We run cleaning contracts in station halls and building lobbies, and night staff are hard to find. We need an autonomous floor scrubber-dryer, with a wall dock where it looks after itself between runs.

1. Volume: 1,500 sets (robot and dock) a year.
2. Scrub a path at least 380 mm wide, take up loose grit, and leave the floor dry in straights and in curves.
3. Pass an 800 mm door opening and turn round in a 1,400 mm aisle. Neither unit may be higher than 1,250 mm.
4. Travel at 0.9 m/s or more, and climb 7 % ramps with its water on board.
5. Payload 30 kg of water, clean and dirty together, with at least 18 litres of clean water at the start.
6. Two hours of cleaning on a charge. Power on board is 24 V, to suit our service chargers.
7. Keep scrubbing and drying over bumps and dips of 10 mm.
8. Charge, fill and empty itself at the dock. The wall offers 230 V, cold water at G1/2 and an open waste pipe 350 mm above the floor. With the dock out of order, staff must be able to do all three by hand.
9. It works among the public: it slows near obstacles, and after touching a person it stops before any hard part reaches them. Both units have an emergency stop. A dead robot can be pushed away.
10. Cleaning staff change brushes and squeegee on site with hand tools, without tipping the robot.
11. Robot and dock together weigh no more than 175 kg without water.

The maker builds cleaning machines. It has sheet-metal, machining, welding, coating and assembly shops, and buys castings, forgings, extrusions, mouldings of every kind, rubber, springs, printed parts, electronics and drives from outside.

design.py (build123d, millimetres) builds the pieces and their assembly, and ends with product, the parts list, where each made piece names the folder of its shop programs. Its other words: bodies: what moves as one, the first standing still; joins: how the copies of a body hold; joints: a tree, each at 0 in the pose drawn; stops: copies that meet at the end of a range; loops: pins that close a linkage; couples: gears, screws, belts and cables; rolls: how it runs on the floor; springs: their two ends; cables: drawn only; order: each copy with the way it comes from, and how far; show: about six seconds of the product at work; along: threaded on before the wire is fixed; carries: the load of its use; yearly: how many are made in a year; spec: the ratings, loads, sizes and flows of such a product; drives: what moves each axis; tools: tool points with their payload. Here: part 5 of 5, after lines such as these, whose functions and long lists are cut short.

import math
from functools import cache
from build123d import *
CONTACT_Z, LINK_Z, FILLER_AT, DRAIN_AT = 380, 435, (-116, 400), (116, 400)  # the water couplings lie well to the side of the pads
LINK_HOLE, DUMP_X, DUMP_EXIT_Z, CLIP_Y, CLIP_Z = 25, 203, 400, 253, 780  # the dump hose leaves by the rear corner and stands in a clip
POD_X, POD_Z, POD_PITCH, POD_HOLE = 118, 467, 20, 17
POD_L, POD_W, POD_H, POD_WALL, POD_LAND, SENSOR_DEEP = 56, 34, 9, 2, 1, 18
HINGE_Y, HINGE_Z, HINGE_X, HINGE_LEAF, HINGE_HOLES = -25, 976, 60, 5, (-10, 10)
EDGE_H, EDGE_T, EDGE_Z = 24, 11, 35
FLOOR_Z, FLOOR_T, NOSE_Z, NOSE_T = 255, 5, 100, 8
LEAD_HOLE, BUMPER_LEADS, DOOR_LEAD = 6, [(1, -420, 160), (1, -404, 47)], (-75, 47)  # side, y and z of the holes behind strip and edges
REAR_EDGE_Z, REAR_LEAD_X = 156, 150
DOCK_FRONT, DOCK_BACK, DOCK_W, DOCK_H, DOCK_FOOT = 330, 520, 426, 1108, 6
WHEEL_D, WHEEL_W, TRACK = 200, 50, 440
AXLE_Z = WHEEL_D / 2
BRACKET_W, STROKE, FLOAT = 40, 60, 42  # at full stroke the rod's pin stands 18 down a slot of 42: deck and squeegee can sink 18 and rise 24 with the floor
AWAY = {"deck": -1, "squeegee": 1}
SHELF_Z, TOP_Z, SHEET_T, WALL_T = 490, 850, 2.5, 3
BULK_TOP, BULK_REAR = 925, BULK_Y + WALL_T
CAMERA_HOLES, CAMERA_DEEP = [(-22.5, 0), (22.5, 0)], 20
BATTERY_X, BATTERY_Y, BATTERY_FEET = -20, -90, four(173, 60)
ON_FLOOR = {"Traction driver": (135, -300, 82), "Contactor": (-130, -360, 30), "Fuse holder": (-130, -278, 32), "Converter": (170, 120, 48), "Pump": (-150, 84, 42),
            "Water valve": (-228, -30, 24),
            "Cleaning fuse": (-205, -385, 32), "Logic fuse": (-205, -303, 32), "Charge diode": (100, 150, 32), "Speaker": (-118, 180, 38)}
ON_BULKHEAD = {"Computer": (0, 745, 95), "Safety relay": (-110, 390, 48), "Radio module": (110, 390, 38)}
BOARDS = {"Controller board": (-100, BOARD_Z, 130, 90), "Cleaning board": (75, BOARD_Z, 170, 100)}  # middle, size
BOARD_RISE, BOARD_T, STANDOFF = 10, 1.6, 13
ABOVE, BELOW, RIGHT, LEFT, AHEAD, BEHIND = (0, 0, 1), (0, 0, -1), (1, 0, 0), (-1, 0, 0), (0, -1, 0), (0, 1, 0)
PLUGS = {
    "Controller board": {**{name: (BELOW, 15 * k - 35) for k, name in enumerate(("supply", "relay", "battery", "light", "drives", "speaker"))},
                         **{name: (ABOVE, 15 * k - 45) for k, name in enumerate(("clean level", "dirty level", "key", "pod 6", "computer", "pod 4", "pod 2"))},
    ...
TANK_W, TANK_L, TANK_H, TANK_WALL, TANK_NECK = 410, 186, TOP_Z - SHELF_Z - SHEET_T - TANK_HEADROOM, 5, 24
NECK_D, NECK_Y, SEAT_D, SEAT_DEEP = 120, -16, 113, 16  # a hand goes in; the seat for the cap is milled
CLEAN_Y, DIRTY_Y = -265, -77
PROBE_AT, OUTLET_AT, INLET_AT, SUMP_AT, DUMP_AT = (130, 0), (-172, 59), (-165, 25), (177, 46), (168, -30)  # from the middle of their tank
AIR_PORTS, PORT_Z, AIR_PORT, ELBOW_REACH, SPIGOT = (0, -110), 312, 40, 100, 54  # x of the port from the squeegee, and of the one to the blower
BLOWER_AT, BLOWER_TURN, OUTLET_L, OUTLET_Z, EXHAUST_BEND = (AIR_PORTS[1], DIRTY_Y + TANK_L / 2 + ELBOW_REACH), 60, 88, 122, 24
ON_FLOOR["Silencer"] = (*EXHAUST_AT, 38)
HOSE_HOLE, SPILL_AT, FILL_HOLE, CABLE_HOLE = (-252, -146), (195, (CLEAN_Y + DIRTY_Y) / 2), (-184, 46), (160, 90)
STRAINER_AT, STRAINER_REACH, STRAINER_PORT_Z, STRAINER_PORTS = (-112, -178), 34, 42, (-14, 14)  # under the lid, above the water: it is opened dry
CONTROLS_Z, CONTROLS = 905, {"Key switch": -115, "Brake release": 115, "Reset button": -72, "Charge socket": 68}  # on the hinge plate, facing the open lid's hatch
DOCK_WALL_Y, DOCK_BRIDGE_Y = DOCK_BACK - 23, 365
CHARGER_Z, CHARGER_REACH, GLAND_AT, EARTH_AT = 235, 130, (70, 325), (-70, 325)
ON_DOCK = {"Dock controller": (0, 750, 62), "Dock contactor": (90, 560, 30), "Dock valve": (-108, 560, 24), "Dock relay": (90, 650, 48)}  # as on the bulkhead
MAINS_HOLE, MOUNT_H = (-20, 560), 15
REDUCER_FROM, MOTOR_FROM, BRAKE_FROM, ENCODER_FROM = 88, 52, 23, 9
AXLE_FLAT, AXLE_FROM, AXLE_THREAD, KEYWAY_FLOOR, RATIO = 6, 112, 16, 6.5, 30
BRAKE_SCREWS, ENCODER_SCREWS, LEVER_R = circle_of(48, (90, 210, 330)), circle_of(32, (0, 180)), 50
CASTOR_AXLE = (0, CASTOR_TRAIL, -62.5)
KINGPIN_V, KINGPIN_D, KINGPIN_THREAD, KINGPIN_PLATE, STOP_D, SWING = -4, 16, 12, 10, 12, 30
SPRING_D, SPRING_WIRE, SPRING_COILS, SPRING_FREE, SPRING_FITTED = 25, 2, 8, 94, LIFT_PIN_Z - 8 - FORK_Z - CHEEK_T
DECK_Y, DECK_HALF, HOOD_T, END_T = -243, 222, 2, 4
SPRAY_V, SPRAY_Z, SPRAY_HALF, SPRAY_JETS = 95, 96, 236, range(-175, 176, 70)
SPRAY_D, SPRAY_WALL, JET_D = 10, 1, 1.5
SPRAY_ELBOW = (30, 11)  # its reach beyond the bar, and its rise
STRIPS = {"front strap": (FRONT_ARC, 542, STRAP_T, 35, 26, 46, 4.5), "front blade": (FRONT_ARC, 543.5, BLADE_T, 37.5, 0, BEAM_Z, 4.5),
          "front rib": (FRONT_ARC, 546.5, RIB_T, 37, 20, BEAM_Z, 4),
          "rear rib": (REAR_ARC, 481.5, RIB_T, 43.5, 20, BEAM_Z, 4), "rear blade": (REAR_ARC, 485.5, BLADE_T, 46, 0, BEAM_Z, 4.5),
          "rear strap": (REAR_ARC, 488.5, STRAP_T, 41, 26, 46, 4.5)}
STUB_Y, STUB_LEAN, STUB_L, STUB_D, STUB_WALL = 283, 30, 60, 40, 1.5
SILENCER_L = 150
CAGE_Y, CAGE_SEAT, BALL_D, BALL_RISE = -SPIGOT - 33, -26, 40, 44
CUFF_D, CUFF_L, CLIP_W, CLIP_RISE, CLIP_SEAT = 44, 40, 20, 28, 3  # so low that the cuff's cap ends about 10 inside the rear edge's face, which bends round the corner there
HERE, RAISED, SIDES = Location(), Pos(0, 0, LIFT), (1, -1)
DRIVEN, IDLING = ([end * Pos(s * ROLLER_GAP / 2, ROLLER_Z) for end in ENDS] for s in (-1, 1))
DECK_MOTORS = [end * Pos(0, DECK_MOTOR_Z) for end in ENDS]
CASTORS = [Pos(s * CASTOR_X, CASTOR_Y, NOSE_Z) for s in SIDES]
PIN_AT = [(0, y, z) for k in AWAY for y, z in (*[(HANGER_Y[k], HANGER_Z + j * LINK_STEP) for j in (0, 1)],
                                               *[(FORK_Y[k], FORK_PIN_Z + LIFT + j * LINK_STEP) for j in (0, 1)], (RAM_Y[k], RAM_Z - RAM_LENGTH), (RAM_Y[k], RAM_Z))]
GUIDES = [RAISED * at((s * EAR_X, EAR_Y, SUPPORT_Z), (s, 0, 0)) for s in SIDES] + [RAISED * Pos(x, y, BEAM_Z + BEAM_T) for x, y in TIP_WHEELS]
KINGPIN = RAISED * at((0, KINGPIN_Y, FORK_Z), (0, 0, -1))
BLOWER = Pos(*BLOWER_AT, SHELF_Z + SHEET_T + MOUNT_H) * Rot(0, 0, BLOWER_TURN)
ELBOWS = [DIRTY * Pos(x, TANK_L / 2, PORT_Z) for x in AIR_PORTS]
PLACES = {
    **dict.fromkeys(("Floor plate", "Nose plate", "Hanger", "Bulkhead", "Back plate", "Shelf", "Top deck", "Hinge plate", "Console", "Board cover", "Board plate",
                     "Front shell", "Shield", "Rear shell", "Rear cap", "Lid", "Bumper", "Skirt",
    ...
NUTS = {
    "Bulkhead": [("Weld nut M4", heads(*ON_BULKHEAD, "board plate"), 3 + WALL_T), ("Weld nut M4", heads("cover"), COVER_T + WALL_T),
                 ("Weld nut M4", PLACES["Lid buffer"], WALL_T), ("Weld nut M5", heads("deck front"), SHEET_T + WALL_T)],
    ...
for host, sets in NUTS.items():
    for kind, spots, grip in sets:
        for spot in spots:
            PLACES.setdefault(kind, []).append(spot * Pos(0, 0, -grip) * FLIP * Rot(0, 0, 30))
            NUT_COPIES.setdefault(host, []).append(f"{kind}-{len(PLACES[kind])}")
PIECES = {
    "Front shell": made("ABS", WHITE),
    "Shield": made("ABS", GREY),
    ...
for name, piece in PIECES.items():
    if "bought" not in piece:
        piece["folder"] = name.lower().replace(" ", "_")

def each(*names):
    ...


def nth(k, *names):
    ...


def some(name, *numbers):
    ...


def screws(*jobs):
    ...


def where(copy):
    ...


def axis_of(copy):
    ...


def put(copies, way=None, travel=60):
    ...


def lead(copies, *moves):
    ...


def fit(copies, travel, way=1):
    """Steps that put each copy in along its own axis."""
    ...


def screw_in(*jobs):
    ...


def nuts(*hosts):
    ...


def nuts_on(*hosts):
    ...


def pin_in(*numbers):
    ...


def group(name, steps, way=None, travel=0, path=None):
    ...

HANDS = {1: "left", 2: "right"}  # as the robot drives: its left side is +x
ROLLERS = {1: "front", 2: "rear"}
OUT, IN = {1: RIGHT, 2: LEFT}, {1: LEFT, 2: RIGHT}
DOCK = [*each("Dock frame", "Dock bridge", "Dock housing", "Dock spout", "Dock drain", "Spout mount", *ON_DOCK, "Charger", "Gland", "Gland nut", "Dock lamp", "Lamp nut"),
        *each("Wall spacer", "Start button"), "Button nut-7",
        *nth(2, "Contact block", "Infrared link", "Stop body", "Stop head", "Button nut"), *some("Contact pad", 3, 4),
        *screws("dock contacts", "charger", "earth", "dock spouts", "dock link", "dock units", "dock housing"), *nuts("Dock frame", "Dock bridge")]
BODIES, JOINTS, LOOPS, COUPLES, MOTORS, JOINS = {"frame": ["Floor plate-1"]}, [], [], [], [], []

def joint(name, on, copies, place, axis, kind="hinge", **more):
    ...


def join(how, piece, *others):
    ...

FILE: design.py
for k, hand in HANDS.items():
    bearings = (2 * k - 1, 2 * k)
    joint(f"{hand} wheel", "frame", [*nth(k, "Axle", "Key", "Wheel hub", "Tyre", "Wheel washer", "Wedge washer", "Bearing spacer", "Circlip", "Reducer carrier"),
                                     *some("Wheel bearing inner", *bearings), *screws(f"wheel {k}")], (OUT[k][0] * TRACK / 2, 0, AXLE_Z), RIGHT)
    joint(f"{hand} rotor", "frame", nth(k, "Traction rotor", "Reducer sun", "Brake disc", "Encoder disc"), (OUT[k][0] * MOTOR_FROM, 0, AXLE_Z), RIGHT)
    joint(f"{hand} castor", "frame", nth(k, "Castor fork"), CASTORS[k - 1].position, ABOVE)
    joint(f"{hand} castor wheel", f"{hand} castor", nth(k, "Castor wheel"), (CASTORS[k - 1] * Pos(CASTOR_AXLE)).position, RIGHT)
    joint(f"{hand} tail roller", "frame", nth(k, "Tail roller"), where(f"Tail roller-{k}").position, RIGHT)
    joint(f"{hand} side brush", "frame", [*nth(k, "Brush motor shaft", "Brush hub", "Side brush"), *screws(f"set {k}", f"brush {k}")], where(f"Brush motor-{k}").position,
          (0, 0, IN[k][0]))
    COUPLES.append({"follows": f"{hand} rotor", "drive": f"{hand} wheel", "ratio": RATIO, "between": nth(k, "Reducer sun", "Reducer carrier"), "unit": True})
    MOTORS.append({"joint": f"{hand} wheel", "by": nth(k, "Traction stator", "Traction rotor"), "rated": 13, "peak": 30, "speed": 600, "brake": True})
    MOTORS.append({"joint": f"{hand} side brush", "by": nth(k, "Brush motor", "Brush motor shaft"), "rated": 0.65, "peak": 1.3, "speed": 600})
    join("press", f"Bearing housing-{k}", *some("Wheel bearing outer", *bearings), f"Shaft seal-{k}")
    join("press", f"Axle-{k}", *some("Wheel bearing inner", *bearings), f"Key-{k}")
    join("snap", f"Axle-{k}", f"Circlip-{k}")
    join("press", f"Traction rotor-{k}", *nth(k, "Reducer sun", "Brake disc", "Encoder disc"))  # each sits on the shaft's flat, held by its own hub screw

DECK_COPIES = [*each("Hood", "End plate", "Spray bar", "Spray plug", "Spray elbow", "Belt guard", "Bearing cup", "Roller bearing outer", "Deck motor", "Belt", "Tray", "Cup plug",
                     "Idler plate", "Thumb screw", "Spring guide", "Deck spring"), *screws("deck motor", "cup", "guard", "spring guide")]
for k, (name, carried, copies) in enumerate((("deck", "deck", DECK_COPIES), ("squeegee", "squeegee carrier", each("Kingpin plate", "Kingpin", "Kingpin nut"))), 1):
    pin, lower, upper = 6 * k - 6, 2 * k - 1, 2 * k
    bushes = lambda link: some("Link bush", *range(4 * link - 3, 4 * link + 1))
    joint(f"{name} actuator", "frame", nth(k, "Actuator case"), PIN_AT[pin + 5], RIGHT)
    joint(f"{name} lift", f"{name} actuator", nth(k, "Actuator rod") + each("Spring washer") * (name == "deck"), PIN_AT[pin + 4], BELOW, "slide", range=[0, STROKE])
    joint(f"{name} lower link", "frame", [f"Link-{lower}", *bushes(lower)], PIN_AT[pin], RIGHT)
    joint(f"{name} upper link", "frame", [f"Link-{upper}", *bushes(upper)], PIN_AT[pin + 1], RIGHT)
    joint(carried, f"{name} lower link",
          [f"Fork-{k}", *copies, *some("Pin", pin + 3, pin + 4, pin + 5), *some("Pin clip", pin + 3, pin + 4, pin + 5), *some("Pin spacer", 4 * k - 3, 4 * k - 2)],
          PIN_AT[pin + 2], RIGHT)
    # The rod's pin is shown at the top of its slot, where the load hangs on it; once that lands, the pin runs on down the slot
    LOOPS += [{"between": [f"{name} upper link", carried], "at": PIN_AT[pin + 3], "axis": RIGHT},
              {"between": [f"{name} lift", carried], "at": PIN_AT[pin + 4], "axis": RIGHT}]
    MOTORS.append({"joint": f"{name} lift", "by": nth(k, "Actuator case", "Actuator rod"), "rated": 750, "peak": 750, "speed": 10, "brake": True})  # it holds by its self-locking screw
    for link in (lower, upper):
        join("press", f"Link-{link}", *bushes(link))

# At the floor the rollers turn toward each other. Where the deck sinks into a dip, the front one's bristles brush the tips of the side brushes' tufts aside.
for k, row in ROLLERS.items():
    joint(f"{row} roller", "deck", [*nth(k, "Roller", "Drive stub", "Drive pin", "Roller pulley", "Roller bearing inner"), f"Idler stub-{3 - k}",
                                    f"Roller bearing inner-{5 - k}", screws("pulley")[k - 1]], DRIVEN[k - 1].position, OUT[k])
    joint(f"{row} roller motor", "deck", [*nth(k, "Deck rotor", "Motor pulley"), screws("pulley")[k + 1]], (DECK_MOTORS[k - 1] * Pos(0, 0, DECK_HALF)).position, OUT[k])
    COUPLES.append({"follows": f"{row} roller motor", "drive": f"{row} roller", "between": nth(k, "Motor pulley", "Roller pulley"), "belt": f"Belt-{k}"})
    MOTORS.append({"joint": f"{row} roller", "by": nth(k, "Deck motor", "Deck rotor"), "rated": 1.8, "peak": 3, "speed": 6000})
    join("press", f"Drive stub-{k}", *nth(k, "Drive pin", "Roller bearing inner"))
    join("press", f"Idler stub-{k}", f"Roller bearing inner-{k + 2}")
    join("press", f"Bearing cup-{k + 2}", f"Cup plug-{k}")
    join("weld", f"End plate-{k}", "Hood-1", "Spray bar-1")  # TIG

joint("squeegee swing", "squeegee carrier",
      [*each("Arm tube", "Arm boss", "Arm bush", "Arm plate", "Stop post", "Guide screw", "Knob", "Beam plate", "Hose stub", *(name.capitalize() for name in STRIPS)),
       *screws("blade", "jack"), *each("Thin nut")[:4], *nuts("Beam plate", "support wheels", "tip wheels")], KINGPIN.position, ABOVE, range=[-SWING, SWING])
for k, name in enumerate(("left support wheel", "right support wheel", "right tip wheel", "left tip wheel"), 1):
    joint(name, "squeegee swing", nth(k, "Guide wheel"), GUIDES[k - 1].position, axis_of(f"Guide wheel-{k}"))
joint("lid", "frame", [*each("Lid", "Grip floor", "Hinge leaf"), *nth(1, "Stop body", "Stop head", "Button nut"), *screws("lid")], (0, HINGE_Y, HINGE_Z), LEFT, range=[0, 90],
      holds_by=nth(1, "Hinge leaf", "Hinge base"))
joint("float", "frame", ["Float ball-1"], (ELBOWS[1] * Pos(0, CAGE_Y, CAGE_SEAT)).position, ABOVE, "slide", range=[0, BALL_RISE], holds_by="load")
joint("undock", "frame", DOCK, (0, DOCK_FRONT, CONTACT_Z), BEHIND, "slide", range=[0, 1100], loose=True)

join("weld", "Floor plate-1", *each("Rail", "Hanger", "Actuator bracket", "Bulkhead", "Back plate", "Door post", "Left seam rib", "Right seam rib"))  # MIG, in a jig
for host in NUTS:
    if host in PLACES:
        join("weld", f"{host}-1", *nuts(host))  # projection welds
join("weld", "Nose plate-1", *each("Rail", "Hoop stay"))
join("weld", "Bumper hoop-1", *each("Hoop stay"), *some("Door post", 1, 2))
join("weld", "Top deck-1", "Hinge plate-1", "Console-1", *each("Coaming"))  # the coaming is stitched on, and its seam sealed
join("weld", "Dock frame-1", "Dock bridge-1", *each("Wall spacer"))
join("weld", "Hood-1", "Fork-1")  # TIG, as are the squeegee's
join("weld", "Fork-2", "Kingpin plate-1")
join("weld", "Beam plate-1", "Front rib-1", "Rear rib-1", "Hose stub-1")
join("weld", "Arm tube-1", "Arm boss-1", "Arm plate-1", "Stop post-1")
join("press", "Arm boss-1", *each("Arm bush"))
join("press", "Spray bar-1", "Spray plug-1", "Spray elbow-1")
join("press", "Clean tank-1", "Clean cap-1", "Probe bung-1")
join("weld", "Clean tank-1", "Tank barb-1")  # spin welds
join("weld", "Recovery tank-1", "Drain barb-1", "Dump barb-1")
join("clamp", "Hose clip-1", "Dump cuff-1")
join("press", "Air elbow-2", "Float cage-1")
join("press", "Blower-1", "Exhaust elbow-1")
join("snap", "Top deck-1", "Deck drain-1", "Sheet grommet-3", *each("Neck seal", "Port seal", "Inlet seal"))
join("snap", "Shelf-1", *some("Sheet grommet", 1, 2))
join("press", "Recovery tank-1", "Recovery cap-1", "Probe bung-2", *each("Air elbow"))
join("snap", "Floor plate-1", *each("Grommet"))
join("rests", "Shelf-1", "Clean tank-1", "Recovery tank-1")
join("glue", "Front shell-1", *each("Pod"))
join("glue", "Shield-1", "Window pane-1", "Slot pane-1")
join("glue", "Bumper-1", "Light strip-1", "Front edge-1")
join("glue", "Skirt-1", "Rear edge-1")
join("glue", "Rear shell-1", "Window pane-2")
join("glue", "Lid-1", "Grip floor-1")  # solvent cement
join("glue", "Rear cap-1", "Screen-1")  # reclosable pads: the screen lifts off, and bares the cap's screws
for k in (1, 2):
    join("press", f"Probe bung-{k}", f"Level sensor-{k}")
    join("glue", f"Side door-{k}", f"Side edge-{k}")
    join("glue", f"Window pane-{k}", f"Window bezel-{k}")
for k in range(1, 5):
    join("press", f"Bearing cup-{k}", f"Roller bearing outer-{k}")
for k in range(1, 7):
    join("glue", f"Pod-{k}", *some("Transducer", 2 * k - 1, 2 * k))
for k in range(1, 13):
    join("press", f"Transducer-{k}", f"Transducer ring-{k}")  # its rubber collar is stretched over it


def drive_steps(k):
    bearing = lambda n: put(nth(n, "Wheel bearing outer", "Wheel bearing inner"), IN[k], 70)
    # The brake's disc goes on while the far end of the motor's shaft is free to stand on the anvil.
    motor = group(f"braked motor {k}", [put(nth(k, "Traction stator", "Traction rotor")), put(nth(k, "Brake body", "Brake disc"), IN[k]), *screw_in(f"brake {k}")], IN[k], 60)
    return group(f"drive {k}", [put(nth(k, "Bearing housing")), bearing(2 * k), put(nth(k, "Shaft seal"), OUT[k]), put(nth(k, "Axle"), OUT[k], 85),
                                put(nth(k, "Bearing spacer"), IN[k]), bearing(2 * k - 1), put(nth(k, "Circlip"), IN[k], 30),
                                put(nth(k, "Reducer case", "Reducer carrier", "Reducer sun"), IN[k]), *motor, *screw_in(f"tie {k}"),
                                put(nth(k, "Encoder case", "Encoder disc"), IN[k]), *screw_in(f"encoder {k}")], BELOW, 160) + [
        *screw_in(f"rail {k}"), put(nth(k, "Key"), ABOVE, 10), put(nth(k, "Wheel hub", "Tyre"), OUT[k], 90), put(nth(k, "Wheel washer"), OUT[k], 20),
        put(nth(k, "Wedge washer"), OUT[k], 20), *screw_in(f"wheel {k}")]


def link_steps(k):
    """Both links of a lift, bushed and pinned into their fork."""
    way = (0, -AWAY["deck" if k == 1 else "squeegee"], 0)
    steps = [step for link in (2 * k - 1, 2 * k)
             for step in group(f"link {link}", [put(nth(link, "Link")), *fit(some("Link bush", *range(4 * link - 3, 4 * link + 1)), 8)], way, 50)]
    return steps + pin_in(6 * k - 3, 6 * k - 2)


def cup_steps(n, stub, way):
    return [put(nth(n, "Bearing cup")), put(nth(n, "Roller bearing outer", "Roller bearing inner"), way, 20), put([stub], way, 40)]


def dog_steps(k):
    """The driven end of a roller, from its own side."""
    return [*group(f"cup {k}", [*cup_steps(k, f"Drive stub-{k}", IN[k]), put(nth(k, "Drive pin"), BEHIND, 32)], OUT[k], 50), put(screws("cup")[3 * k - 3:3 * k], OUT[k], 10)]


def roller_steps(k):
    """A roller and its idler go into the finished robot as they do in service, through the door on the other side."""
    far = 3 - k
    return [put(nth(k, "Roller"), OUT[far], 540),
            *group(f"idler {far}", [*cup_steps(far + 2, f"Idler stub-{far}", IN[far]), put(nth(far, "Idler plate"), IN[far], 50),
                                    put(screws("cup")[3 * far + 3:3 * far + 6], OUT[far], 10), put(nth(far, "Cup plug"), OUT[far], 10)], OUT[far], 130),
            put(each("Thumb screw")[3 * far - 3:3 * far], OUT[far], 90)]


DECK_STEPS = [put(["Hood-1"]), *fit(each("End plate"), 20), put(["Fork-1"], ABOVE), put(["Spray bar-1"], LEFT, 480), put(["Spray plug-1"], RIGHT, 15),
              put(["Spray elbow-1"], LEFT, 15),
              put(["Spring guide-1"], ABOVE, 110), *screw_in("spring guide"), put(["Deck spring-1"], ABOVE, 110), put(["Spring washer-1"], ABOVE, 30), *link_steps(1),
              *[lead(nth(k, "Deck motor", "Deck rotor"), (31 * IN[k][0], 0, 0), (0, 0, 90)) for k in ROLLERS], *screw_in("deck motor"),
              *dog_steps(1), *dog_steps(2), *fit(each("Motor pulley", "Roller pulley"), 25), *screw_in("pulley"),
              {"put": each("Belt"), "in_place": "wound"},  # endless: it goes on with its pulleys, and the motor is then slid to tension it
              *fit(each("Belt guard"), 35), *screw_in("guard")]
ARM_STEPS = [put(["Arm tube-1"]), put(["Arm boss-1", "Stop post-1"], ABOVE, 45), put(["Arm plate-1"], BELOW), *fit(each("Arm bush"), 15),
             *fit(some("Guide wheel", 1, 2), 20), *fit(some("Guide screw", 1, 2), 30), *nuts_on("support wheels"),
             *screw_in("jack"), put(each("Thin nut")[:4], ABOVE, 10)]
BEAM_STEPS = [put(["Beam plate-1"]), *nuts_on("Beam plate"), put(["Front rib-1", "Rear rib-1"], BELOW), put(["Hose stub-1"], ABOVE),
              lead(["Front blade-1"], (0, -4, 0), (0, 0, -70)), put(["Rear blade-1"], BEHIND), lead(["Front strap-1"], (0, -4, 0), (0, 0, -70)),
              put(["Rear strap-1"], BEHIND),
              *screw_in("blade"), *fit(some("Guide wheel", 3, 4), 20), *fit(some("Guide screw", 3, 4), 30), *nuts_on("tip wheels")]


def button_steps(k):
    way = axis_of(f"Stop body-{k}")
    return [put(nth(k, "Stop body", "Stop head"), way, 50), put(nth(k, "Button nut"), tuple(-v for v in way), 40)]


LOW_UNITS = [name for name, (_, z, _) in ON_BULKHEAD.items() if z < SHELF_Z]
ORDER = [
    put(["Floor plate-1"]), put(each("Rail", "Hanger", "Door post"), BELOW), put(["Nose plate-1"], BELOW), put(each("Hoop stay"), BELOW), put(["Bumper hoop-1"], BELOW),
    put(each("Actuator bracket", "Bulkhead", "Back plate"), ABOVE),
    *[step for rib in ("Left seam rib", "Right seam rib") for step in group(rib, [put(each(rib)), *nuts_on(rib)], ABOVE, 60)],
    *nuts_on("Bulkhead", "Back plate"), put(each("Grommet"), ABOVE, 15),
    *[put(nth(k, "Actuator case", "Actuator rod"), BELOW, 280) for k in (1, 2)], put(some("Pin spacer", 3, 4, 7, 8), BEHIND, 30), *pin_in(6, 12),
    *group("carrier", [put(["Fork-2"]), put(["Kingpin plate-1"], BELOW, 20), *group("arm", ARM_STEPS, BELOW, 20), put(["Kingpin-1"], BELOW, 80), put(["Kingpin nut-1"], ABOVE, 20), *link_steps(2)], BELOW,
           200), put(some("Pin spacer", 5, 6), BEHIND, 25), *pin_in(7, 8), *pin_in(11),
    *group("deck", DECK_STEPS, BELOW, 220), put(some("Pin spacer", 1, 2), AHEAD, 25), lead(some("Pin", 1, 2), (118, 0, 0), (0, 110, 0), (0, 0, -300)),
    put(some("Pin clip", 1, 2), BEHIND, 12), *pin_in(5),
    *drive_steps(1), *drive_steps(2), *fit(each("Tail roller"), 25), *fit(each("Tail screw"), 40), *nuts_on("tail rollers"),
    put(each("Toe guard"), BELOW), *screw_in("toe guard"),
    *[put(nth(k, "Castor plate", "Castor fork", "Castor wheel"), BELOW) for k in HANDS],
    *[lead(screws(f"castor {s}"), (0, 0, -13), (14 * s, 0, 0), (0, 0, -100)) for s in SIDES], put(["Lidar-1"], AHEAD, 80), *screw_in("lidar"),
    *[lead(nth(k, "Brush motor", "Brush motor shaft"), (0, 0, 30), (0, -90, 0)) for k in HANDS], *screw_in("brush motor"), put(each("Brush hub"), BELOW, 30),
    *screw_in("set 1", "set 2"),
    lead(["Cleaning fuse-1"], (0, 0, 100), (0, 20, 0), (0, 0, 600)), put(each(*[name for name in ON_FLOOR if name != "Cleaning fuse"]), ABOVE, 700),
    *screw_in("floor units"),
    *[step for name in LOW_UNITS for step in (put(each(name), BEHIND, 20), lead(screws(name), (0, 100, 0), (0, 0, 600)))],
    lead(["Battery-1"], (0, 0, 120), (-BATTERY_X, 0, 0), (0, 0, 600)), *screw_in("battery"),
    *group("shelf", [put(["Shelf-1"]), *nuts_on("Shelf"), put(some("Sheet grommet", 1, 2), ABOVE, 15)], path=[(0, 0, 426), (0, 700, 0)]), *screw_in("shelf"), put(["Board cover-1"], BEHIND), *screw_in("cover"),
    put(["Computer-1"], BEHIND, 20), *screw_in("Computer"),
    *group("boards", [put(["Board plate-1"]), put(each("Standoff"), BEHIND, 10), put(each(*BOARDS), BEHIND, 30), *screw_in("board")], AHEAD, 80),
    *screw_in("board plate"),
    *fit(each("Camera"), 30), *screw_in("camera"), put(each("Lid buffer"), ABOVE, 15), put(["Contact block-1"], BEHIND), put(some("Contact pad", 1, 2), BEHIND, 12),
    put(each("Filler", "Filler seal"), BEHIND), put(each("Drain cock", "Drain seal"), BEHIND), put(["Infrared link-1"], BEHIND), *screw_in("contacts", "couplings"),
    *group("bumper", [put(["Bumper-1"]), put(["Front edge-1"], AHEAD, 200), put(["Light strip-1"], AHEAD, 160)], AHEAD, 240), *screw_in("bumper"),
    *group("skirt", [put(["Skirt-1"]), put(["Rear edge-1"], BEHIND, 375)], BEHIND, 650), *screw_in("skirt", "skirt flank"),
    put(each("Side brush"), BELOW), *screw_in("brush 1", "brush 2"),

    *group("clean tank", [put(["Clean tank-1"]), put(["Tank barb-1"], BELOW, 12), put(["Probe bung-1"], ABOVE, 15), put(["Level sensor-1"], ABOVE, 310),
                          lead(["Float valve-1"], (0, 0, -35), (-INLET_AT[0], NECK_Y - INLET_AT[1], 0), (0, 0, 140)), put(["Valve nut-1"], ABOVE, 30)],
           path=[(0, 0, 24), (0, 245, 0), (0, 0, 520)]),
    *group("recovery tank", [put(["Recovery tank-1"]), put(["Drain barb-1", "Dump barb-1"], BELOW, 12), put(["Probe bung-2"], ABOVE, 15),
                             put(["Level sensor-2"], ABOVE, 310)], path=[(0, 0, 24), (0, 45, 0), (0, 0, 520)]),
    put(each("Blower mount"), ABOVE, 15), *group("blower", [put(["Blower-1"]), put(["Exhaust elbow-1"], tuple(Plane(BLOWER).y_dir), 20)], ABOVE, 400), *screw_in("blower"),
    lead(each("Air elbow"), (0, SPIGOT + 2, 0), (0, 0, 200)), lead(each("Float cage", "Float ball"), (0, -26, 0), (-AIR_PORTS[1], 0, 0), (0, 0, 180)),
    *group("top deck", [put(["Top deck-1"]), *nuts_on("Top deck"), put(["Hinge plate-1", "Coaming-1"], ABOVE), put(["Coaming-2"], ABOVE),
                        *group("console", [put(["Console-1"]), *nuts_on("Console")], ABOVE, 60), put(["Deck drain-1", "Sheet grommet-3"], ABOVE, 25),
                        put(["Strainer-1"], ABOVE), *screw_in("strainer"),
                        put(each(*CONTROLS), AHEAD), put(some("Button nut", 3, 4, 5, 6), BEHIND, 45)], path=[(0, 0, 36), (0, 70, 0), (0, 0, 12), (0, 610, 0)]),
    lead(screws("deck front"), (0, 80, 0), (0, 0, 200)), *screw_in("deck rear"), put(each("Neck seal", "Port seal", "Inlet seal"), ABOVE, 30),
    *[step for k in range(1, 5) for step in group(f"tank screw {k}", [put(nth(k, "Tank screw")), put(nth(k + 4, "Thin nut"), BELOW, 20)], ABOVE, 20)],
    put(["Clean cap-1", "Recovery cap-1"], ABOVE, 150),
    # The two front covers go on last, and come off first to bare boards, fuses and computer.
    *group("front", [put(["Front shell-1"]), *fit(each("Pod"), 12),
                     *[put(nth(k, "Transducer", "Transducer ring"), axis_of(f"Transducer-{k}"), 30) for k in range(1, 13)]], AHEAD, 380), *screw_in("front shell seam"),
    *group("shield", [put(["Shield-1"]), *fit(["Window pane-1", "Slot pane-1"], 20, -1), put(["Window bezel-1"], AHEAD, 20)], AHEAD, 380), *screw_in("shield", "shield seam"),
    *group("lid", [put(["Lid-1"]), put(["Grip floor-1"], BELOW, 20), *button_steps(1), *[put(nth(k, "Hinge leaf", "Hinge base"), BELOW, 20) for k in HANDS], *screw_in("lid")], ABOVE, 80),
    *screw_in("hinge"), *nuts_on("hinge"),
    *group("rear", [put(["Rear shell-1"]), put(["Window pane-2"], AHEAD, 20), put(["Window bezel-2", "Hose clip-1"], BEHIND, 20), *screw_in("hose clip"),
                    *nuts_on("hose clip")], BEHIND, 450), *screw_in("rear shell", "rear shell seam"), put(["Dump cuff-1"], ABOVE),
    put(["Handle-1"], BEHIND, 40), *screw_in("handle"), put(["Rear cap-1"], ABOVE, 180), *screw_in("rear cap", "rear cap seam"), put(["Screen-1"], ABOVE, 30),
    *group("beam", BEAM_STEPS, path=[(0, 20, 0), (0, 0, -120)]), lead(each("Knob"), (0, 0, 16), (0, 120, 0)),
    put(["Tray-1"], RIGHT, 540), put(each("Thumb screw")[-1:], RIGHT, 80),
    *roller_steps(1), *roller_steps(2),
    *[step for k in HANDS for step in group(f"door {k}", [put(nth(k, "Side door")), put(nth(k, "Side edge"), OUT[k], 20)], OUT[k], 40)], *screw_in("door"),
    *group("dock", [put(["Dock frame-1"]), *nuts_on("Dock frame"), put(each("Wall spacer"), BEHIND),
                    *group("bridge", [put(["Dock bridge-1"]), *nuts_on("Dock bridge")], AHEAD, 60),
                    put(each("Charger", "Gland", "Spout mount", *ON_DOCK), AHEAD), put(["Gland nut-1"], BEHIND, 10),
                    put(["Contact block-2", "Infrared link-2", "Dock spout-1", "Dock drain-1"], AHEAD), put(some("Contact pad", 3, 4), AHEAD, 12),
                    *screw_in("dock contacts", "charger", "earth", "dock spouts", "dock link", "dock units"),
                    *group("dock housing", [put(["Dock housing-1"]), *button_steps(2), *fit(["Dock lamp-1"], 20), *fit(["Lamp nut-1"], 15, -1),
                                            put(["Start button-1"], AHEAD), put(["Button nut-7"], BEHIND, 45)], AHEAD, 240),
                    *screw_in("dock housing")], BEHIND, 100),
]


# ---------------------------------------------------------------- cables and hoses
POWER_PITCH, BEND, RISER_X = 10.9, 3.1, 219  # the strainer's hoses rise between tanks and skin
RED, BLACK, SIGNAL, WATER = "#b3241c rubber", "black rubber", "grey rubber", "#bcd6e4 rubber"


def plug(name, shift=0):
    """Where the lead of that plug leaves its board."""
    board = next(board for board in PLUGS if name in PLUGS[board])
    (x, z, w, h), (way, along) = BOARDS[board], PLUGS[board][name]
    return Vector(x + (way[0] * w / 2 or along), BULK_REAR + BOARD_RISE + 5, z + (way[2] * h / 2 or along + shift))


def on(copy, x, y, z):
    """A terminal, so far from the origin of its unit."""
    return where(copy if copy[-1].isdigit() else f"{copy}-1").position + Vector(x, y, z)


def behind(copy, depth, x=0):
    return (where(copy) * Pos(x, 0, -depth)).position


def pod_lead(k):
    return [behind(f"Pod-{k}", SENSOR_DEEP + more, POD_PITCH / 2) for more in (0, 12)]


def cable(d, finish, *way):
    """way holds points, the bodies that carry the points after them, and runs such as "z440 x y": along one axis after another,
    to that coordinate or to the next point's. Corners are rounded to BEND diameters."""
    body, corners = "frame", []
    for k, item in enumerate(way):
        if not isinstance(item, str):
            corners.append((body, Vector(item)))
        elif item in BODIES:
            body = item
        else:
            goal = next(tuple(p) for p in way[k:] if not isinstance(p, str))
            for word in item.split():
                axis, here = "xyz".index(word[0]), list(corners[-1][1])
                here[axis] = float(word[1:] or goal[axis])
                corners.append((body, Vector(here)))
    ways = [(b - a).normalized() for (_, a), (_, b) in zip(corners, corners[1:])]
    through = [(*corners[0], ways[0])]
    for (body, p), a, b in zip(corners[1:], ways, ways[1:]):
        setback = BEND * d * math.tan(math.radians(a.get_angle(b)) / 2)
        through += [(body, p - a * setback, a), (body, p + b * setback, b)]
    through.append((*corners[-1], ways[-1]))
    kept = [row for row, before in zip(through, [None, *through]) if not before or (row[1] - before[1]).length > 1]
    return {"d": d, "finish": finish, "through": [[body, [round(v, 1) for v in p], [round(v, 3) for v in along]] for body, p, along in kept]}


def twin(d, *way):
    """A red and a black lead side by side."""
    pair = [cable(d + 1, finish, *way) for finish in (RED, BLACK)]
    for core, shift in zip(pair, (0.4 * d, -0.4 * d)):
        core.update(d=d, through=[[body, [round(v + shift, 1) for v in p], along] for body, p, along in core["through"]])
    return pair


def hose(d, finish, *through):
    return {"d": d, "finish": finish, "through": [[body, tuple(p), along] for body, p, along in through]}


# Rails
#   Battery rail: LiFePO4 pack, 25.6 V, 80 A behind the fuse; the dock's charger feeds it 29.2 V, 30 A through the contact pads and a fused diode, so the bare pads are dead.
#     A portable 8 A charger feeds it through the socket under the lid and the logic fuse. Both ways work with the key off or the pack cut off.
#     The charger's plug ties the socket's third pin to minus, and the safety relay then keeps the drives cut.
#   Drive rail: the battery rail behind the contactor, 25.6 V, 70 A. The safety relay holds the contactor in. Stop button and brake release cut every drive, and it
#     stays cut until the reset button is pressed. An edge cuts it too; at a standstill the controller may ask to creep, and the relay then closes for 3 s, with the
#     driver held to 0.1 m/s and to the ways that lead off that edge. A second edge ends that. Whatever comes within 0.6 m ahead sets the lidar's field output,
#     which holds the driver to 0.15 m/s, as does reversing: the robot then stops in 7, within the edges' 11.
#     Stopped, flat or switched off, the robot is freed by the brake release under the lid and pushed by its handle.
#   Logic rail: converter behind its own fuse, 12 V, 10 A, started by the key switch. The controller board makes 5 V, and fuses every lead that leaves it:
#     computer 7.5 A, light and key 1.1 A, each row of pods, the probes and the infrared link 0.5 A.
#   Dock rail: the charger's auxiliary output, 24 V, 2 A. Contactor coil, water valve and beacon are fed through the contacts of the dock's safety relay, which the dock's
#     stop button opens and its start button resets. The robot reverses only while it sees the beacon, so that button, or a person in the beam, stops it.
#     The dock's controller closes the contactor while the robot answers over the link, or for two minutes after the start button, which wakes a flat pack;
#     otherwise the pads are dead. It opens the water valve only while charging current flows and the robot asks for water; the float valve backs that up.
# Loads, each on the cable of its name below
#   Traction driver (drive rail, 16 mm2; CAN; safe inputs): two motors 8 A, 20 A peak (4 mm2, with Hall leads), two brakes 0.35 A, two encoders 5 V.
#   Cleaning board (drive rail, 10 mm2 behind a 50 A fuse; CAN): blower 19 A at full speed, held to 85 % speed (2.5 mm2), two roller motors 10 A, 18 A peak (1.5 mm2, each with a shunt that finds a jam),
#     two side brushes 1 A, two actuators 2.5 A, pump 0.6 A, valve 0.2 A.
#   Controller board (logic rail): six ultrasonic pods, two level probes, key switch, infrared link, light strip, speaker, the battery's CAN, the relay's feedback and creep line.
#   Computer (logic rail, 3 A): lidar, three depth cameras (the rear one sees the floor and the dock), screen, router.
#   Safety relay: stop and reset buttons, four edges, the lidar's field, the brake release's switch, the charge socket's inhibit pin, contactor coil, the driver's safe inputs.
#   Dock controller (dock rail): lamp, and through the dock's safety relay the contactor coil, water valve and infrared link.
# Cable lugs, ties, edge trim in the frame's windows, slack for drawing the board plate out, and the clips on the hoses are left out
CABLES = [
    cable(8, RED, on("Battery", -130, -63, 200), "y", on("Fuse holder", 0, 12.5, 38)),  # battery plus to the fuse
    cable(8, RED, on("Fuse holder", 0, -12.5, 38), "z360 y", on("Contactor", 0, 11.5, 70)),  # fuse to contactor
    cable(8, RED, on("Contactor", 0, -11.5, 70), "z358", (220, -360, 358), "z", on("Traction driver", 49, -60, 15)),  # contactor to traction driver
    cable(8, BLACK, on("Traction driver", 49, -45, 15), "x220 z x", on("Battery", -70, -63, 200)),  # traction driver to battery minus
    cable(5.5, RED, on("Contactor", -4, -11.5, 65), "x", on("Cleaning fuse", 0, 13.5, 38)),  # contactor to the cleaning fuse
    cable(5.5, RED, on("Cleaning fuse", 0, -12.5, 38), "z325", (-100, -412, 325), "x210 z", plug("power", POWER_PITCH / 2)),  # cleaning fuse to cleaning board
    cable(5.5, BLACK, plug("power", -POWER_PITCH / 2), "x205 y-370 x155 z528 x218 y-190 z x-20", on("Battery", -62, -55, 200)),  # cleaning board to battery minus
    cable(5.5, RED, on("Contact block", 30, 0, 0), "y215 x z335 y", on("Charge diode", 0, 12.5, 38)),  # charging plus to the diode
    cable(5.5, RED, on("Charge diode", 0, -12.5, 38), "z470 y-225 x-80 y z", on("Fuse holder", 4, -12.5, 35)),  # diode to the main fuse
    cable(5.5, BLACK, on("Contact block", -30, 0, 0), "y215 x z", on("Battery", -70, -47, 200)),  # charging minus
    cable(4, RED, on("Fuse holder", -4, -12.5, 35), on("Logic fuse", 4, 12.5, 35)),  # main fuse to the logic fuse
    cable(4, RED, on("Logic fuse", 0, -12.5, 38), "z315 x-235 y-200 x-200 y12 z345 x110 z y", on("Converter", -37, -25, 15)),  # logic fuse to converter
    cable(4, BLACK, on("Converter", -37, -10, 15), "x60 y15 x-120 z y", on("Battery", -78, -55, 200)),  # converter minus
    cable(6, BLACK, on("Converter", 37, 0, 15), "x240 y20 x135 z475 y-360 x-118 y z510", plug("supply")),  # logic rail and the converter's enable
    cable(8, BLACK, on("Traction driver", 49, 55, 15), "x220 y-395 x z215 y", on("Traction stator-1", 70, 0, 42)),  # left traction motor
    cable(4, BLACK, on("Traction driver", 49, 65, 15), "x205 y-200 x155 z245 y-50 z x", on("Brake body-1", 35, -28, 0)),  # left brake
    cable(3, SIGNAL, on("Traction driver", 49, 40, 15), "x205 z305 y-190 x110 z250 y-40 z130 x z", on("Encoder case-1", 15, -20, 0)),  # left encoder
    cable(8, BLACK, on("Traction driver", -49, 55, 15), "x y-395 z215 y", on("Traction stator-2", -70, 0, 42)),  # right traction motor
    cable(4, BLACK, on("Traction driver", -49, 65, 15), "x-105 y-200 z245 y-50 z x", on("Brake body-2", -35, -28, 0)),  # right brake
    cable(3, SIGNAL, on("Traction driver", -49, 40, 15), "x-20 y-305 z245 x-60 y-40 z130 x z", on("Encoder case-2", -15, -20, 0)),  # right encoder
    cable(4, SIGNAL, plug("drives"), "z440 x-40 z325 y z", on("Traction driver", -49, -65, 15)),  # CAN to the traction driver
    cable(4, SIGNAL, on("Safety relay", 35, 70, 0), "y-330 z455 x62 z y", on("Traction driver", -49, -55, 15)),  # torque off, safe direction and limited speed
    cable(4, BLACK, on("Safety relay", -35, 70, 0), "y-330 z x-175 y", on("Contactor", -22, 0, 20)),  # contactor coil
    cable(4, SIGNAL, plug("relay"), on("Safety relay", 0, 15, 22.5)),  # the relay's supply, feedback and creep line
    cable(4, SIGNAL, "lid", on("Stop body", 0, 0, -41), "z920 x100 z975 y-30", "frame", "x", (160, -30, 890), (160, 80, 890), "z480 x130 y-335 x z",
          on("Safety relay", -25, 70, 0)),  # stop button
    cable(3, SIGNAL, (291, *BUMPER_LEADS[1][1:]), "x279 z95 x255 y-385 z190 x215 y-330 z228 x-20 y-310 z310 x z", on("Safety relay", 25, 70, 0)),  # front edge
    cable(3, SIGNAL, (291, *DOOR_LEAD), "x262 z215 y-30 x150 z240 x125 y-195 z x", on("Safety relay", 15, 70, 0)),  # left edge
    cable(3, SIGNAL, (-291, *DOOR_LEAD), "x-262 z215 y-30 x-155 z240 y-195 z y-330 x", on("Safety relay", -15, 70, 0)),  # right edge
    cable(3, SIGNAL, (REAR_LEAD_X, 306, REAR_EDGE_Z + EDGE_H / 2), "y265 z235 y-200 z x", on("Safety relay", 5, 70, 0)),  # rear edge
    cable(3, SIGNAL, on("Brake release", 0, 39.5, -5), "y50 x150 y90 z470 x120 y-330 x z", on("Safety relay", -5, 70, 0)),  # the brake release's switch
    *twin(2, on("Reset button", 0, 41, 0), "y45 z885 x145 y85 z478 x115 y-325 x z", on("Safety relay", -25, 70, 12)),  # reset button
    cable(3, SIGNAL, on("Lidar", -15, 30, 22), "y-405 x-55 z300 y-335 z x", on("Safety relay", 25, 70, -12)),  # the lidar's field
    cable(4, RED, on("Charge socket", 4, 39.5, 3), "y45 z935 x165 y80 z470 x100 y-235 x-160 z345", (-205, -319.5, 345), on("Logic fuse", 0, -16.5, 35)),  # charge socket to the logic fuse
    cable(4, BLACK, on("Charge socket", -4, 39.5, 3), "y50 z940 x172 y97 z480 x100 y x", on("Battery", -70, -55, 204)),  # charge socket to battery minus
    cable(3, SIGNAL, on("Charge socket", 0, 39.5, -5), "y45 x156 y78 z460 x125 y-340 x z", on("Safety relay", -5, 70, -12)),  # the charge socket's drive inhibit
    cable(5, BLACK, on("Brake release", 4, 39.5, 3), "y55 x170 y90 z465 x85 y32 z215", (85, 52, 150), "z y", on("Brake body-1", MOTOR_FROM - 1, 0, -LEVER_R)),  # left Bowden cable
    cable(5, BLACK, on("Brake release", -4, 39.5, 3), "y50 x160 y100 z455 y32 x-85 z215", (-85, 52, 150), "z y", on("Brake body-2", 1 - MOTOR_FROM, 0, -LEVER_R)),  # right Bowden cable
    *twin(2, (284.5, *BUMPER_LEADS[0][1:]), "x110", (75, -403, BUMPER_LEADS[0][2]), "z530 y-375 x y", plug("light")),  # light strip
    cable(7, BLACK, plug("blower"), "x206 z440 y40 x-20 z x", on("Blower", 0, -44, 32)),  # blower
    cable(6, BLACK, plug("front roller"), "x200 y-335 x236 z465 x y-200 z", (130, -140, 225), "deck", (76, -140, 193), "y", on("Deck motor-1", 97, 0, 0)),  # front roller motor
    cable(6, BLACK, plug("rear roller"), "x200 y-360 x236 z485 x180 y-190 z435 x z", (-130, -140, 225), "deck", (-76, -140, 193), "y", on("Deck motor-2", -97, 0, 0)),  # rear roller motor
    cable(4, BLACK, plug("left side brush"), "z505 y-365 x48 y-398 z y", on("Brush motor-1", -93, 0, 17)),  # left side brush motor
    cable(4, BLACK, plug("right side brush"), "z505 y-370 x-50 y-400 z y", on("Brush motor-2", 93, 0, 17)),  # right side brush motor
    cable(4, BLACK, plug("deck lift"), "z535", (45, -412, 520), "z475 y x", "deck actuator", on("Actuator case-1", 0, -40, -12)),  # deck actuator
    cable(4, BLACK, plug("squeegee lift"), "z475 y100 x y", "squeegee actuator", on("Actuator case-2", 0, 40, -12)),  # squeegee actuator
    cable(4, BLACK, plug("pump"), "z470 y15 x z", on("Pump", 0, -33, 34)),  # pump
    cable(3, BLACK, plug("valve"), "z515 x50 z470 x-65 y x-255 z", on("Water valve", -15, 0, 25)),  # water valve
    cable(4, SIGNAL, plug("cleaning"), plug("controller")),  # CAN between the boards
    cable(4, SIGNAL, plug("battery"), "z475 y-200 z425 x z", on("Battery", 110, -65, 195)),  # the battery's CAN
    cable(3, SIGNAL, plug("speaker"), "z525 y-380 x-155 z485 y z330 x", on("Speaker", 0, 0, 28)),  # speaker
    cable(4, SIGNAL, plug("key"), "z830 x-160 y-386 z880 y-300", (-145, -275, 880), "y50 z x", on("Key switch", 0, 39.5, 0)),  # key switch
    cable(4, SIGNAL, plug("dock link"), "x-200 y-385 z475 x-140 y205 x z", on("Infrared link-1", 0, 0, 0)),  # infrared link to the dock
    cable(3, SIGNAL, plug("clean level"), "z835 x155 y-390 z890 y x", on("Level sensor-1", 0, 0, 12)),  # clean water level
    cable(3, SIGNAL, plug("dirty level"), "z840 x160 y-385 z890 y x", on("Level sensor-2", 0, 0, 12)),  # dirty water level
    cable(3, SIGNAL, *pod_lead(1), "z440 x-150 y x-185 z", plug("pod 1")),  # pod 1
    cable(3, SIGNAL, *pod_lead(2), "z440 x160 y-392 x190 z686 x y", plug("pod 2")),  # pod 2
    cable(3, SIGNAL, *pod_lead(3), "z425 y-375 z y", plug("pod 3")),  # pod 3
    cable(3, SIGNAL, *pod_lead(4), "z425 y-420 z520 x y-370 z670 y", plug("pod 4")),  # pod 4
    cable(3, SIGNAL, *pod_lead(5), "z420 x-198 z480 y-370 z y", plug("pod 5")),  # pod 5
    cable(3, SIGNAL, *pod_lead(6), "z425 x215 z500 y-370 x z670 y", plug("pod 6")),  # pod 6
    *[cable(1.5, SIGNAL, *[behind(pod, SENSOR_DEEP + more, x) for more, x in ((0, POD_PITCH / 2 - 4), (8, POD_PITCH / 2 - 4), (8, -POD_PITCH / 2), (0, -POD_PITCH / 2))])
      for pod in each("Pod")],  # from each pod's sender to its receiver
    cable(6, BLACK, plug("computer"), on("Computer", -75, 15, -48)),  # the computer's supply and CAN
    cable(5, SIGNAL, on("Computer", 20, 17, -48), "z670 y-365 x60 y-405 z x", on("Lidar", 0, 30, 22)),  # lidar
    cable(4, SIGNAL, on("Computer", 60, 17, -48), "z675 x185 y-380 z485 x y", on("Radio module", 20, 12, 25)),  # router
    cable(4, BLACK, on("Computer", 70, 27, 48), "z825 y z", behind("Camera-1", -CAMERA_DEEP / 2, 45)),  # level camera
    cable(4, BLACK, on("Computer", -70, 27, 48), "z y", behind("Camera-2", -CAMERA_DEEP / 2, -45)),  # slanted camera
    cable(6, BLACK, on("Computer", 40, 37, 48), "z825 x165 z878 y40 x y", on("Screen", 0, 0, 0)),  # screen
    cable(4, BLACK, on("Computer", 20, 45, 48), "z815 x175 z872 y90 z605 y190 x75 y z", behind("Camera-3", -CAMERA_DEEP / 2, -45)),  # rear camera
    cable(12, WATER, behind("Tank barb-1", -22), "z425", (-RISER_X, -270, 425), (-RISER_X, -270, 560), (-RISER_X, -192, 720), "z",
          on("Strainer", -42, STRAINER_PORTS[0], STRAINER_PORT_Z)),  # clean water up to the strainer
    cable(12, WATER, on("Strainer", -42, STRAINER_PORTS[1], STRAINER_PORT_Z), f"x{-RISER_X} z430", (-228, 104, 430), "z", on("Pump", -40, 20, 44)),  # strainer to pump
    cable(12, WATER, on("Pump", 40, 20, 44), "x-72 z382 x-185", (-228, -21.5, 382), on("Water valve", 0, 8.5, 64)),  # pump to valve
    cable(12, WATER, on("Water valve", 0, -8.5, 64), "z385", (-212, -140, 385), (*HOSE_HOLE, 300), (*HOSE_HOLE, 235), (-262, -150, 187), "deck",
          *[on("Spray elbow", -SPRAY_ELBOW[0], 0, SPRAY_ELBOW[1] + rise) for rise in (38, 0)]),  # valve to spray bar
    cable(12, WATER, on("Filler", 0, -18, 0), "y130", (*FILL_HOLE, FILLER_AT[1]), "z915", behind("Float valve-1", -71), behind("Float valve-1", -26)),  # filler to clean tank
    cable(12, WATER, behind("Deck drain-1", 18), (*SPILL_AT, FLOOR_Z - 10)),  # from the top deck to the floor
    hose(24, BLACK, ("frame", behind("Drain barb-1", -22), BELOW), ("frame", behind("Drain barb-1", -22) + Vector(8, 74, -74), BEHIND),
         ("frame", on("Drain cock", 0, -18, 0), BEHIND)),  # recovery tank to drain cock
    hose(38, BLACK, ("frame", behind("Dump barb-1", -22), BELOW), ("frame", (180, 11, 352), BEHIND), ("frame", (DUMP_X, 178, 340), BEHIND),
         ("frame", (DUMP_X, 296, 458), ABOVE), ("frame", on("Dump cuff", 0, 0, -CUFF_L), ABOVE)),  # dump hose: unclipped and lowered, it empties the recovery tank
    hose(44, BLACK, ("squeegee swing", behind("Hose stub-1", -STUB_L), axis_of("Hose stub-1")), ("frame", (-15, 192, 300), (0, -0.15, 1)),
         ("frame", (8, 188, 390), (0.7, 0.1, 1)), ("frame", (88, 142, SHELF_Z), (0.4, -0.9, 1)), ("frame", (54, 82, 610), (-0.85, 0, 1)),
         ("frame", on("Air elbow-1", 0, ELBOW_REACH, -70), ABOVE)),  # suction, from the squeegee: 690 long, in a bow that pays out as it drops and swings
    hose(44, BLACK, ("frame", on("Air elbow-2", 0, ELBOW_REACH, -70), BELOW), ("frame", on("Blower", 0, 0, 195), BELOW)),  # suction, to the blower
    hose(44, BLACK, ("frame", on("Exhaust elbow", 0, 0, -50) + Plane(BLOWER).y_dir * EXHAUST_BEND, BELOW), ("frame", on("Silencer", 0, 0, SILENCER_L), BELOW)),  # exhaust
    cable(8, BLACK, "undock", (-430, 527, 820), (-415, 527, 700), "x z325 y", on("Charger", GLAND_AT[0], -57, 60)),  # the dock's mains cord
    cable(3, "#9fb832 rubber", "undock", on("Charger", EARTH_AT[0], -22, 60), "z", (EARTH_AT[0], DOCK_WALL_Y - 3, EARTH_AT[1])),  # the dock's earth
    cable(10, "stainless steel", "undock", (-520, 527, 345), (-500, 527, 265), "x-300", (-200, 527, MAINS_HOLE[1]), f"x{MAINS_HOLE[0]} y400 x",
          on("Dock valve", 8.5, -64, 0)),  # the dock's water hose
    cable(10, WATER, "undock", on("Dock valve", -8, -64, 0), "y400 z", on("Dock spout", 0, 18, 0)),  # valve to spout
    hose(24, BLACK, ("undock", on("Dock drain", 0, 18, 0), BEHIND), ("undock", (DRAIN_AT[0], DOCK_BACK + 15, DRAIN_AT[1] - 4), (0, 1, -0.05))),  # waste, by its own fall into the wall's drain
    cable(5.5, RED, "undock", on("Charger", 60, -42, 60), "z500 y405 x z", on("Dock contactor", 11.5, -70, 0)),  # charger plus
    cable(5.5, RED, "undock", on("Dock contactor", -11.5, -70, 0), "y405 x z", on("Contact block-2", 30, 0, 0)),  # contactor to the plus pad
    cable(5.5, BLACK, "undock", on("Charger", -30, -42, 60), "z", on("Contact block-2", -30, 0, 0)),  # charger minus
    cable(4, BLACK, "undock", on("Charger", 0, -22, 60), on("Dock controller", 0, -22, -45)),  # the dock controller's supply
    cable(6, BLACK, "undock", on("Dock controller", 40, -25, -45), "z650 y400 x", on("Dock relay", 0, -70, 0)),  # the controller's outputs to the dock's relay
    cable(4, BLACK, "undock", on("Dock relay", -35, -70, 0), "y410 z620 x y", on("Dock valve", 0, -25, 15)),  # the dock's valve
    cable(4, BLACK, "undock", on("Dock relay", 12, -70, 0), "y410 z620 y", on("Dock contactor", 12, -25, 18)),  # the dock contactor's coil
    cable(4, SIGNAL, "undock", on("Dock relay", -22, -70, 0), "y395 x z", on("Infrared link-2", 0, 0, 0)),  # the dock's infrared link
    cable(4, SIGNAL, "undock", behind("Stop body-2", 41), behind("Stop body-2", 60), "z965 y405 x z", on("Dock relay", 25, -70, 0)),  # the dock's stop button
    *twin(2, "undock", behind("Start button-1", 41), "y395 z890 x z", on("Dock relay", 35, -70, 0)),  # the dock's start button
    *twin(2, "undock", behind("Dock lamp-1", 14), behind("Dock lamp-1", 30), "z955 y x", on("Dock controller", -35, -17, 45)),  # the dock's lamp
]

product = {
    "name": "Autonomous floor scrubber-dryer with dock",
    "yearly": 1500,
    "pieces": PIECES,
    "bodies": BODIES,
    "joins": JOINS,
    "joints": JOINTS,
    "loops": LOOPS,
    "couples": COUPLES,
    "drives": MOTORS,
    "springs": [{"copy": "Deck spring-1", "from": ["deck", tuple(where("Deck spring-1").position)], "to": ["deck lift", tuple(behind("Deck spring-1", -SPRING_FITTED))]}],
    "stops": [*[{"joint": "squeegee swing", "at": end, "between": ["Stop post-1", "Fork-2"]} for end in (-SWING, SWING)],
              {"joint": "lid", "at": 0, "between": ["Lid-1", "Lid buffer-1"]}, {"joint": "lid", "at": 90, "between": ["Lid-1", "Hinge plate-1"]},
              *[{"joint": "float", "at": end, "between": ["Float ball-1", "Float cage-1"]} for end in (0, BALL_RISE)]],
    "rolls": {"along": AHEAD, "wheels": [[f"{hand} {part}", f"{piece}-{k}"] for k, hand in HANDS.items()
                                         for part, piece in (("wheel", "Tyre"), ("castor wheel", "Castor wheel"))]},
    "tools": [{"on": "Shelf-1", "at": (0, (CLEAN_Y + DIRTY_Y) / 2, SHELF_Z + TANK_H / 2), "payload_kg": 30}],  # the water
    "carries": [{"on": ["Shelf-1"], "newtons": 480}],  # both tanks full
    "cables": CABLES,
    "order": ORDER,
    "show": [{"move": {"roll": 250, "undock": 250, "left side brush": 360, "right side brush": 360}, "seconds": 1},
             {"move": {"deck lift": 41.7, "squeegee lift": 41.7, "left side brush": 720, "right side brush": 720, "front roller": 360, "rear roller": 360}, "seconds": 1},
             {"move": {"roll": 700, "undock": 700, "squeegee swing": 20, "left side brush": 1440, "right side brush": 1440, "front roller": 1440, "rear roller": 1440},
              "seconds": 1.5, "steady": True},
             {"move": {"roll": 1100, "undock": 1100, "squeegee swing": -20, "left side brush": 2160, "right side brush": 2160, "front roller": 2520, "rear roller": 2520},
              "seconds": 1.5, "steady": True},
             {"move": {"squeegee swing": 0, "deck lift": 0, "squeegee lift": 0}, "seconds": 0.8},
             {"move": {"lid": 90}, "seconds": 1}],
    "spec": {"grams": 146000, "volts": 24, "watts": 1700, "run_hours": 2, "size": [700, None, DOCK_H], "flows": [
        {"of": "water", "bar": 0, "in": tuple(behind("Float valve-1", -22)), "out": tuple(behind("Tank barb-1", -18)), "bore": 5},
        {"of": "water", "bar": 2, "in": tuple(behind("Spray bar-1", 4 - SPRAY_HALF)),
         "out": tuple((where("Spray bar-1") * Pos(0, SPRAY_WALL / 2 - SPRAY_D / 2, SPRAY_JETS[0])).position), "bore": 1},
        {"of": "air", "bar": 0.18, "in": tuple(on("Air elbow-1", 0, ELBOW_REACH, -65)), "out": tuple(on("Air elbow-2", 0, ELBOW_REACH, -65)), "bore": 30}]},
}
